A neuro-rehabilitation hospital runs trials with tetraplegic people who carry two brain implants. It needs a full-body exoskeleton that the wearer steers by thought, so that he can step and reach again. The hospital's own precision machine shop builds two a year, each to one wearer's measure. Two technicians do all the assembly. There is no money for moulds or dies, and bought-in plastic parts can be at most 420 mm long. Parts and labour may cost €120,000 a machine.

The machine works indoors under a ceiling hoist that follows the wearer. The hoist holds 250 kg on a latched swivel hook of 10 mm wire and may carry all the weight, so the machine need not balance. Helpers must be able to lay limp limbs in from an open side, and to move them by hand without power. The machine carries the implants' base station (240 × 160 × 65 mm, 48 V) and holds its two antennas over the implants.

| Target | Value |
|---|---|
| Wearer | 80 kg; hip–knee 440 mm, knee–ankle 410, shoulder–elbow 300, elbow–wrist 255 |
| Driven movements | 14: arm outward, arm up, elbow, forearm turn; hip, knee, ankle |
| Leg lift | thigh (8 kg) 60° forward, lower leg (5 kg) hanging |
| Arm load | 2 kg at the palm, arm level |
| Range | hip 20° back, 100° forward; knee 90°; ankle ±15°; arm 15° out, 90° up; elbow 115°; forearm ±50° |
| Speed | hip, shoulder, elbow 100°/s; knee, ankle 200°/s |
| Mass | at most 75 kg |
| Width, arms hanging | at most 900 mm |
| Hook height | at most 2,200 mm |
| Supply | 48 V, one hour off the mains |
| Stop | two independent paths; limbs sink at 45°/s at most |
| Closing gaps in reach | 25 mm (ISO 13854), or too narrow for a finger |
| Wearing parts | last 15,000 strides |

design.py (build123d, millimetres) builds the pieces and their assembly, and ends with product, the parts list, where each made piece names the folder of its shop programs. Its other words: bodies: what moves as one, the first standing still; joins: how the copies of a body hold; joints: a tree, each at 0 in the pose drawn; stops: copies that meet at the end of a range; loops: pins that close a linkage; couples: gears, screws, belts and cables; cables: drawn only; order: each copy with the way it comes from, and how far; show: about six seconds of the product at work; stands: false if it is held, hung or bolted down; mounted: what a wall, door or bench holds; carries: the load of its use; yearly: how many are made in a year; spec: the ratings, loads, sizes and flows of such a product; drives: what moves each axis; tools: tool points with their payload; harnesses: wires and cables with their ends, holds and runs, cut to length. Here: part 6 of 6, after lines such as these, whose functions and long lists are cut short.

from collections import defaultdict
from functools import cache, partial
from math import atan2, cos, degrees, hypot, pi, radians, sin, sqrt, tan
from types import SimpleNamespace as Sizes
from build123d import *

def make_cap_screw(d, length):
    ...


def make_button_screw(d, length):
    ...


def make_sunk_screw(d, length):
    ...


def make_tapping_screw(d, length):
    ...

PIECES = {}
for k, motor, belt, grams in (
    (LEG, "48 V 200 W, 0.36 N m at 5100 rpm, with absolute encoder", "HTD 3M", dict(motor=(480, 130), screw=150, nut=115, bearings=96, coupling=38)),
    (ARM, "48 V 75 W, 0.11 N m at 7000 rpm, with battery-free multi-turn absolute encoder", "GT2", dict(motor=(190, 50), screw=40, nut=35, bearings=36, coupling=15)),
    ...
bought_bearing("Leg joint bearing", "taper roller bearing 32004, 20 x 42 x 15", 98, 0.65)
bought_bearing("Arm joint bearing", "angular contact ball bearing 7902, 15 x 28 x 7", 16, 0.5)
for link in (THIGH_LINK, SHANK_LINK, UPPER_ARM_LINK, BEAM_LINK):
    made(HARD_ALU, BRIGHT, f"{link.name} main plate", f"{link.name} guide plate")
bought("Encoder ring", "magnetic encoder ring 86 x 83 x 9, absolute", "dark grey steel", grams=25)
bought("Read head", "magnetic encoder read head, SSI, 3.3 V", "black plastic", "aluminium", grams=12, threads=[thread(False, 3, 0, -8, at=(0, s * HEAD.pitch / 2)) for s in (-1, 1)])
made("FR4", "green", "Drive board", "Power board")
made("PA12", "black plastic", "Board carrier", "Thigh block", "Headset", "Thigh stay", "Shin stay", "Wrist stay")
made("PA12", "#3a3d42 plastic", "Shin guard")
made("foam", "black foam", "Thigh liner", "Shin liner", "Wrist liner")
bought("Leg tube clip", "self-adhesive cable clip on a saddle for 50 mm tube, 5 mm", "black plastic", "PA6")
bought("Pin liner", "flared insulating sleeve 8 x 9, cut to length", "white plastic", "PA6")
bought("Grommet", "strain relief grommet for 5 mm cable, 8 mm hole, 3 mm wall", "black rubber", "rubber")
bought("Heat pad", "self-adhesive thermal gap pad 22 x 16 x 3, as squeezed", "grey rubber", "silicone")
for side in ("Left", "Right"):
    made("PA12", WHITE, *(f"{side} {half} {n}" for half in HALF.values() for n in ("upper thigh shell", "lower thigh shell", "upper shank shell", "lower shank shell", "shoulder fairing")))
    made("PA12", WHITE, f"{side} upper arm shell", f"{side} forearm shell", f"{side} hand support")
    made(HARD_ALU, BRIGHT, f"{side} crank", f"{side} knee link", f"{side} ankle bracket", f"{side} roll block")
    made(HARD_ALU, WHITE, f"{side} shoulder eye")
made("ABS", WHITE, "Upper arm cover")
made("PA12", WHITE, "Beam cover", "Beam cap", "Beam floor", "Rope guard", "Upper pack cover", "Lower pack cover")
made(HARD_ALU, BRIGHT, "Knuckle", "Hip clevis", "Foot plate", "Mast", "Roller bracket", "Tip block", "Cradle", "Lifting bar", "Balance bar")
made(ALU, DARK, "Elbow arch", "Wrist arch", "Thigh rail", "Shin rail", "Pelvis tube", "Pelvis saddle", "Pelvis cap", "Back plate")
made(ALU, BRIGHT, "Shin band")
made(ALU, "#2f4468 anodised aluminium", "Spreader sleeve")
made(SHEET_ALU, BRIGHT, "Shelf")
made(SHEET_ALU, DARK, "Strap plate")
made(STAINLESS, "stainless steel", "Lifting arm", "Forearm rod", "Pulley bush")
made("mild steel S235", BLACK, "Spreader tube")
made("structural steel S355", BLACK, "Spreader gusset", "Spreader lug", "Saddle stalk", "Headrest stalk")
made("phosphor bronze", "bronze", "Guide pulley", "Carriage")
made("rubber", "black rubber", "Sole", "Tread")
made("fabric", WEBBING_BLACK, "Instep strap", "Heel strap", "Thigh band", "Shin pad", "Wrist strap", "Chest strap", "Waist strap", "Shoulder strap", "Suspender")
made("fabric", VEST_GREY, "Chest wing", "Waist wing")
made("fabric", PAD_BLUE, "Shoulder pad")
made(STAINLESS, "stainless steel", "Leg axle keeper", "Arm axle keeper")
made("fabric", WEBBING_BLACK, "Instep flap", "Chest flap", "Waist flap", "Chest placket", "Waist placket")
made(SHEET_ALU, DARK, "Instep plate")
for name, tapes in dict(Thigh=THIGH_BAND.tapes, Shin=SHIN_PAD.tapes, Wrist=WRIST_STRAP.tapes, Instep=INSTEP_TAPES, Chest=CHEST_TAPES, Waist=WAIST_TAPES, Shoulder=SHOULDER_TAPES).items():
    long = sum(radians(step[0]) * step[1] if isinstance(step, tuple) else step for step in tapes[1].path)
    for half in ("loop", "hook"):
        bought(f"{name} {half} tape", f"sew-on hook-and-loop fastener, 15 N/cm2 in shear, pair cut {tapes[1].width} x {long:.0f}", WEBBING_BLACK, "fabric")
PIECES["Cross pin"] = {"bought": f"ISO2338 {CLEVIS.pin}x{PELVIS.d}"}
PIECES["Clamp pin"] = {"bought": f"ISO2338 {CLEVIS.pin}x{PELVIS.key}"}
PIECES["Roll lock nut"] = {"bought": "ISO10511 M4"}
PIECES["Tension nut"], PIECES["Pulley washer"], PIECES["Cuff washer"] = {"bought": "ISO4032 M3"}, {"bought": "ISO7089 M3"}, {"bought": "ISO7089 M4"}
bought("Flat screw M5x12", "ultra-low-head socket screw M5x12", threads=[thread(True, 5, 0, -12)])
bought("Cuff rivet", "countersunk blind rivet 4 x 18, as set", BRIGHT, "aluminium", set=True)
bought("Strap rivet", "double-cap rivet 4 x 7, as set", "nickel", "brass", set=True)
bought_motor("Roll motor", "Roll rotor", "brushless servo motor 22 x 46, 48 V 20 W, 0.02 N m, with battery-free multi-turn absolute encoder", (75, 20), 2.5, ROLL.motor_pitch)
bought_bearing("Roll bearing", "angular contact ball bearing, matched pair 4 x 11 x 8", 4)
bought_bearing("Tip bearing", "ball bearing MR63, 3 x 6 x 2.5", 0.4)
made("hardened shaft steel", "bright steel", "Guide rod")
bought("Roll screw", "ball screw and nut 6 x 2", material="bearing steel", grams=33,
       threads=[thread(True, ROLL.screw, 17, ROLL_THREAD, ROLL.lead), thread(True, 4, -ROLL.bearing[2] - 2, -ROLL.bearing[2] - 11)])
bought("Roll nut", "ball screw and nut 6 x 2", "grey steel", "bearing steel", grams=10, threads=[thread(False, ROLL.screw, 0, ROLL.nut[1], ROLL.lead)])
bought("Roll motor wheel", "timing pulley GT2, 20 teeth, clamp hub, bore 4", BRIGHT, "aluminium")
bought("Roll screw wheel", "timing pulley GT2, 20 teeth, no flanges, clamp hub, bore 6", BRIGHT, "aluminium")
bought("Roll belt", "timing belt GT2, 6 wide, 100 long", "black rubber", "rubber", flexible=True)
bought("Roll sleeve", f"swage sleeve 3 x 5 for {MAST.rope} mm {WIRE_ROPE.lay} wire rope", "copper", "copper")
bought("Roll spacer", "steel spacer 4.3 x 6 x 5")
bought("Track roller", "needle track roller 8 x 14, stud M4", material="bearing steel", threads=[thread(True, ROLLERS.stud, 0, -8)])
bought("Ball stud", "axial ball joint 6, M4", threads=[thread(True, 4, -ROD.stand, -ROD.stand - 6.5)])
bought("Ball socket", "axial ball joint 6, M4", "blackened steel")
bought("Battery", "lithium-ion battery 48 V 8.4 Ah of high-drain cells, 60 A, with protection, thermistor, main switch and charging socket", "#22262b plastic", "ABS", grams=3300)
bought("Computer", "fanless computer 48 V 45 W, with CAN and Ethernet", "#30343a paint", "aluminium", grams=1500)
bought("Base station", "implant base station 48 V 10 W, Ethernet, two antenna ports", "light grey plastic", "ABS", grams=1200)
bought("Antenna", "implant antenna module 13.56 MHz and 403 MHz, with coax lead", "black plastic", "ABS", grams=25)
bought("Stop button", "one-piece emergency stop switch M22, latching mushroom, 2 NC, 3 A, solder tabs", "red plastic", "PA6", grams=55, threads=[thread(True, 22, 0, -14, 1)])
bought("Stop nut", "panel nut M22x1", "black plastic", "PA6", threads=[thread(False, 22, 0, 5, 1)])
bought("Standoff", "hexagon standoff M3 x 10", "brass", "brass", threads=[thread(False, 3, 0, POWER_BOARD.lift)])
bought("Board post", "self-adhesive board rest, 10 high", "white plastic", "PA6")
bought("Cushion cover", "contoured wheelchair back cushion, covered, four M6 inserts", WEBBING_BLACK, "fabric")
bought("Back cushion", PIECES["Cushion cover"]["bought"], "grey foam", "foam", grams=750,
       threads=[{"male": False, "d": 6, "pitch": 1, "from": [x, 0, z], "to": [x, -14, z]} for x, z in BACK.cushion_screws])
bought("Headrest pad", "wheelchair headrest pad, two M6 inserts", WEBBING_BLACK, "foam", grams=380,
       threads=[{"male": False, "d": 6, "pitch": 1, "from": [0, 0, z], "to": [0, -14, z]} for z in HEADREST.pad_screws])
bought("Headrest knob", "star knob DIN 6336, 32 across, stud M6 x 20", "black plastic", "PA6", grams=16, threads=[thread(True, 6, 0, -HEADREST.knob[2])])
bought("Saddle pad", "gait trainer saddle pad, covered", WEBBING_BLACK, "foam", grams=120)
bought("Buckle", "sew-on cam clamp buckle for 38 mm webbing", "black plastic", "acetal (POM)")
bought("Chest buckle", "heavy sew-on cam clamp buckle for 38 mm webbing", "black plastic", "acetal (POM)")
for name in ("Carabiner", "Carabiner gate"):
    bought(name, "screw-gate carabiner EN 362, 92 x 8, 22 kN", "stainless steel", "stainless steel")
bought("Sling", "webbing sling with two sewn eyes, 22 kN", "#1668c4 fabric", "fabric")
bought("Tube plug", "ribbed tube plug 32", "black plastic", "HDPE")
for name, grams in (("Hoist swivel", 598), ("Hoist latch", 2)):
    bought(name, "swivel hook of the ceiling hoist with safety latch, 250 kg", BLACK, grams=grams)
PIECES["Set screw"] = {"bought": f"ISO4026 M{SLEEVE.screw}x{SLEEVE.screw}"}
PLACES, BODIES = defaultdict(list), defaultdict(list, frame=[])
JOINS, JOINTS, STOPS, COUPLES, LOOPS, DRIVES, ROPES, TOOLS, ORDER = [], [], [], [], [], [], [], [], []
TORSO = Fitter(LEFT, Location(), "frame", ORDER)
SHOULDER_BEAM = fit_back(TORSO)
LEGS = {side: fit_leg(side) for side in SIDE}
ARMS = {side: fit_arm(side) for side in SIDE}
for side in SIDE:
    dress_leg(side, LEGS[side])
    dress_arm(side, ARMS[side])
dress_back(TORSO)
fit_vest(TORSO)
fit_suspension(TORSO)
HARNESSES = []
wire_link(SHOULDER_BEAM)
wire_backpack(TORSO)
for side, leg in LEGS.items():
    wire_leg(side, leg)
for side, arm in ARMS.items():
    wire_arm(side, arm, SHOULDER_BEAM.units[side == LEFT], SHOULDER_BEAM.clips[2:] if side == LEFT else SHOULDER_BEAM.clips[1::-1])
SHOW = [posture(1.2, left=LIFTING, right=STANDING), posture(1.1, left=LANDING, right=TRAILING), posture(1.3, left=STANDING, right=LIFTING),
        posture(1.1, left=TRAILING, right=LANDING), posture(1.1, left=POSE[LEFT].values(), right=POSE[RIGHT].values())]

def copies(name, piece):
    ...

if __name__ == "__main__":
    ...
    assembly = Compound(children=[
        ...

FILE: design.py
        *copies("Button screw M3x12", make_button_screw(3, 12)),  # Button screw M3x12
        *copies("Button screw M3x16", make_button_screw(3, 16)),  # Button screw M3x16
        *copies("Button screw M4x8", make_button_screw(4, 8)),  # Button screw M4x8
        *copies("Button screw M4x10", make_button_screw(4, 10)),  # Button screw M4x10
        *copies("Button screw M4x12", make_button_screw(4, 12)),  # Button screw M4x12
        *copies("Button screw M4x14", make_button_screw(4, 14)),  # Button screw M4x14
        *copies("Button screw M4x16", make_button_screw(4, 16)),  # Button screw M4x16
        *copies("Button screw M5x10", make_button_screw(5, 10)),  # Button screw M5x10
        *copies("Button screw M5x12", make_button_screw(5, 12)),  # Button screw M5x12
        *copies("Button screw M5x16", make_button_screw(5, 16)),  # Button screw M5x16
        *copies("Button screw M5x20", make_button_screw(5, 20)),  # Button screw M5x20
        *copies("Button screw M6x16", make_button_screw(6, 16)),  # Button screw M6x16
        *copies("Button screw M6x20", make_button_screw(6, 20)),  # Button screw M6x20
        *copies("Button screw M8x16", make_button_screw(8, 16)),  # Button screw M8x16
        *copies("Button screw M8x20", make_button_screw(8, 20)),  # Button screw M8x20
        *copies("Button screw M8x25", make_button_screw(8, 25)),  # Button screw M8x25
        *copies("Cap screw M2.5x12", make_cap_screw(2.5, 12)),  # Cap screw M2.5x12
        *copies("Cap screw M4x12", make_cap_screw(4, 12)),  # Cap screw M4x12
        *copies("Cap screw M4x16", make_cap_screw(4, 16)),  # Cap screw M4x16
        *copies("Cap screw M4x30", make_cap_screw(4, 30)),  # Cap screw M4x30
        *copies("Cap screw M6x16", make_cap_screw(6, 16)),  # Cap screw M6x16
        *copies("Cap screw M6x35", make_cap_screw(6, 35)),  # Cap screw M6x35
        *copies("Cap screw M8x25", make_cap_screw(8, 25)),  # Cap screw M8x25
        *copies("Cap screw M8x65", make_cap_screw(8, 65)),  # Cap screw M8x65
        *copies("Sunk screw M3x16", make_sunk_screw(3, 16)),  # Sunk screw M3x16
        *copies("Sunk screw M4x8", make_sunk_screw(4, 8)),  # Sunk screw M4x8
        *copies("Sunk screw M4x20", make_sunk_screw(4, 20)),  # Sunk screw M4x20
        *copies("Sunk screw M5x14", make_sunk_screw(5, 14)),  # Sunk screw M5x14
        *copies("Sunk screw M6x20", make_sunk_screw(6, 20)),  # Sunk screw M6x20
        *copies("Sunk screw M6x30", make_sunk_screw(6, 30)),  # Sunk screw M6x30
        *copies("Sunk screw M8x20", make_sunk_screw(8, 20)),  # Sunk screw M8x20
        *copies("Tapping screw 2.9x9.5", make_tapping_screw(2.9, 9.5)),  # Tapping screw 2.9x9.5
    ])

product = {
    "name": "Four-limb exoskeleton",
    "yearly": 2,
    "pieces": PIECES,
    "bodies": dict(BODIES),
    "joins": JOINS,
    "joints": JOINTS,
    "stops": STOPS,
    "couples": COUPLES,
    "loops": LOOPS,
    "drives": DRIVES,
    "tools": TOOLS,
    # Rails: BATTERY 48 V (41 A with every motor at its rating; 50 A fuse, AWG10) from the pack, whose switch is the main switch, to the
    # power board. DRIVES 48 V behind two DC relays in series; each coil runs through its own contact of the stop button and its own
    # pulse-fed watchdog, and the computer reads both contacts back. +48V_1 and _2 (legs: 13.8 A, 15 A fuse, 2 x AWG18) and +48V_3 and _4
    # (arms: 5.9 A, 7.5 A fuse, 2 x AWG22) run with one CAN pair each from drive board to drive board; the ankle's and the roll's board
    # have their terminator bridged. Peak torques come at part speed: the boards hold each motor's draw from the bus to its rating.
    # COMPUTER 48 V 2 A, STATION 48 V 1 A and LOGIC_1 to _4 (48 V, a 0.5 A fuse for each limb, AWG26) stay on at a stop. Each drive board
    # makes 12 V and 3.3 V from its limb's LOGIC or +48V, whichever is there, drives one motor (J3), and reads its encoder (J4) and the
    # joint's read head (J5). There are no friction brakes: at a stop the hoist carries the wearer. Unless its controller holds it off,
    # each board's brake FET, fed by the motor's own voltage, loads the windings with 2 ohms, so that the limbs sink slowly with no
    # supply at all, and a helper can still move them.
    "cables": ROPES,
    "harnesses": HARNESSES,
    "order": ORDER,
    "show": SHOW,
    "carries": [{"on": ["Saddle stalk-1"], "newtons": 800},
                {"on": [name for name in BODIES["frame"] if name.startswith("Strap plate")], "newtons": 500, "way": [0, -1, 0]}],  # his trunk, falling forward
    "stands": False,
    "mounted": ["Hoist swivel-1", "Headset-1"],
    "spec": {"grams": 65000, "volts": 48},
}
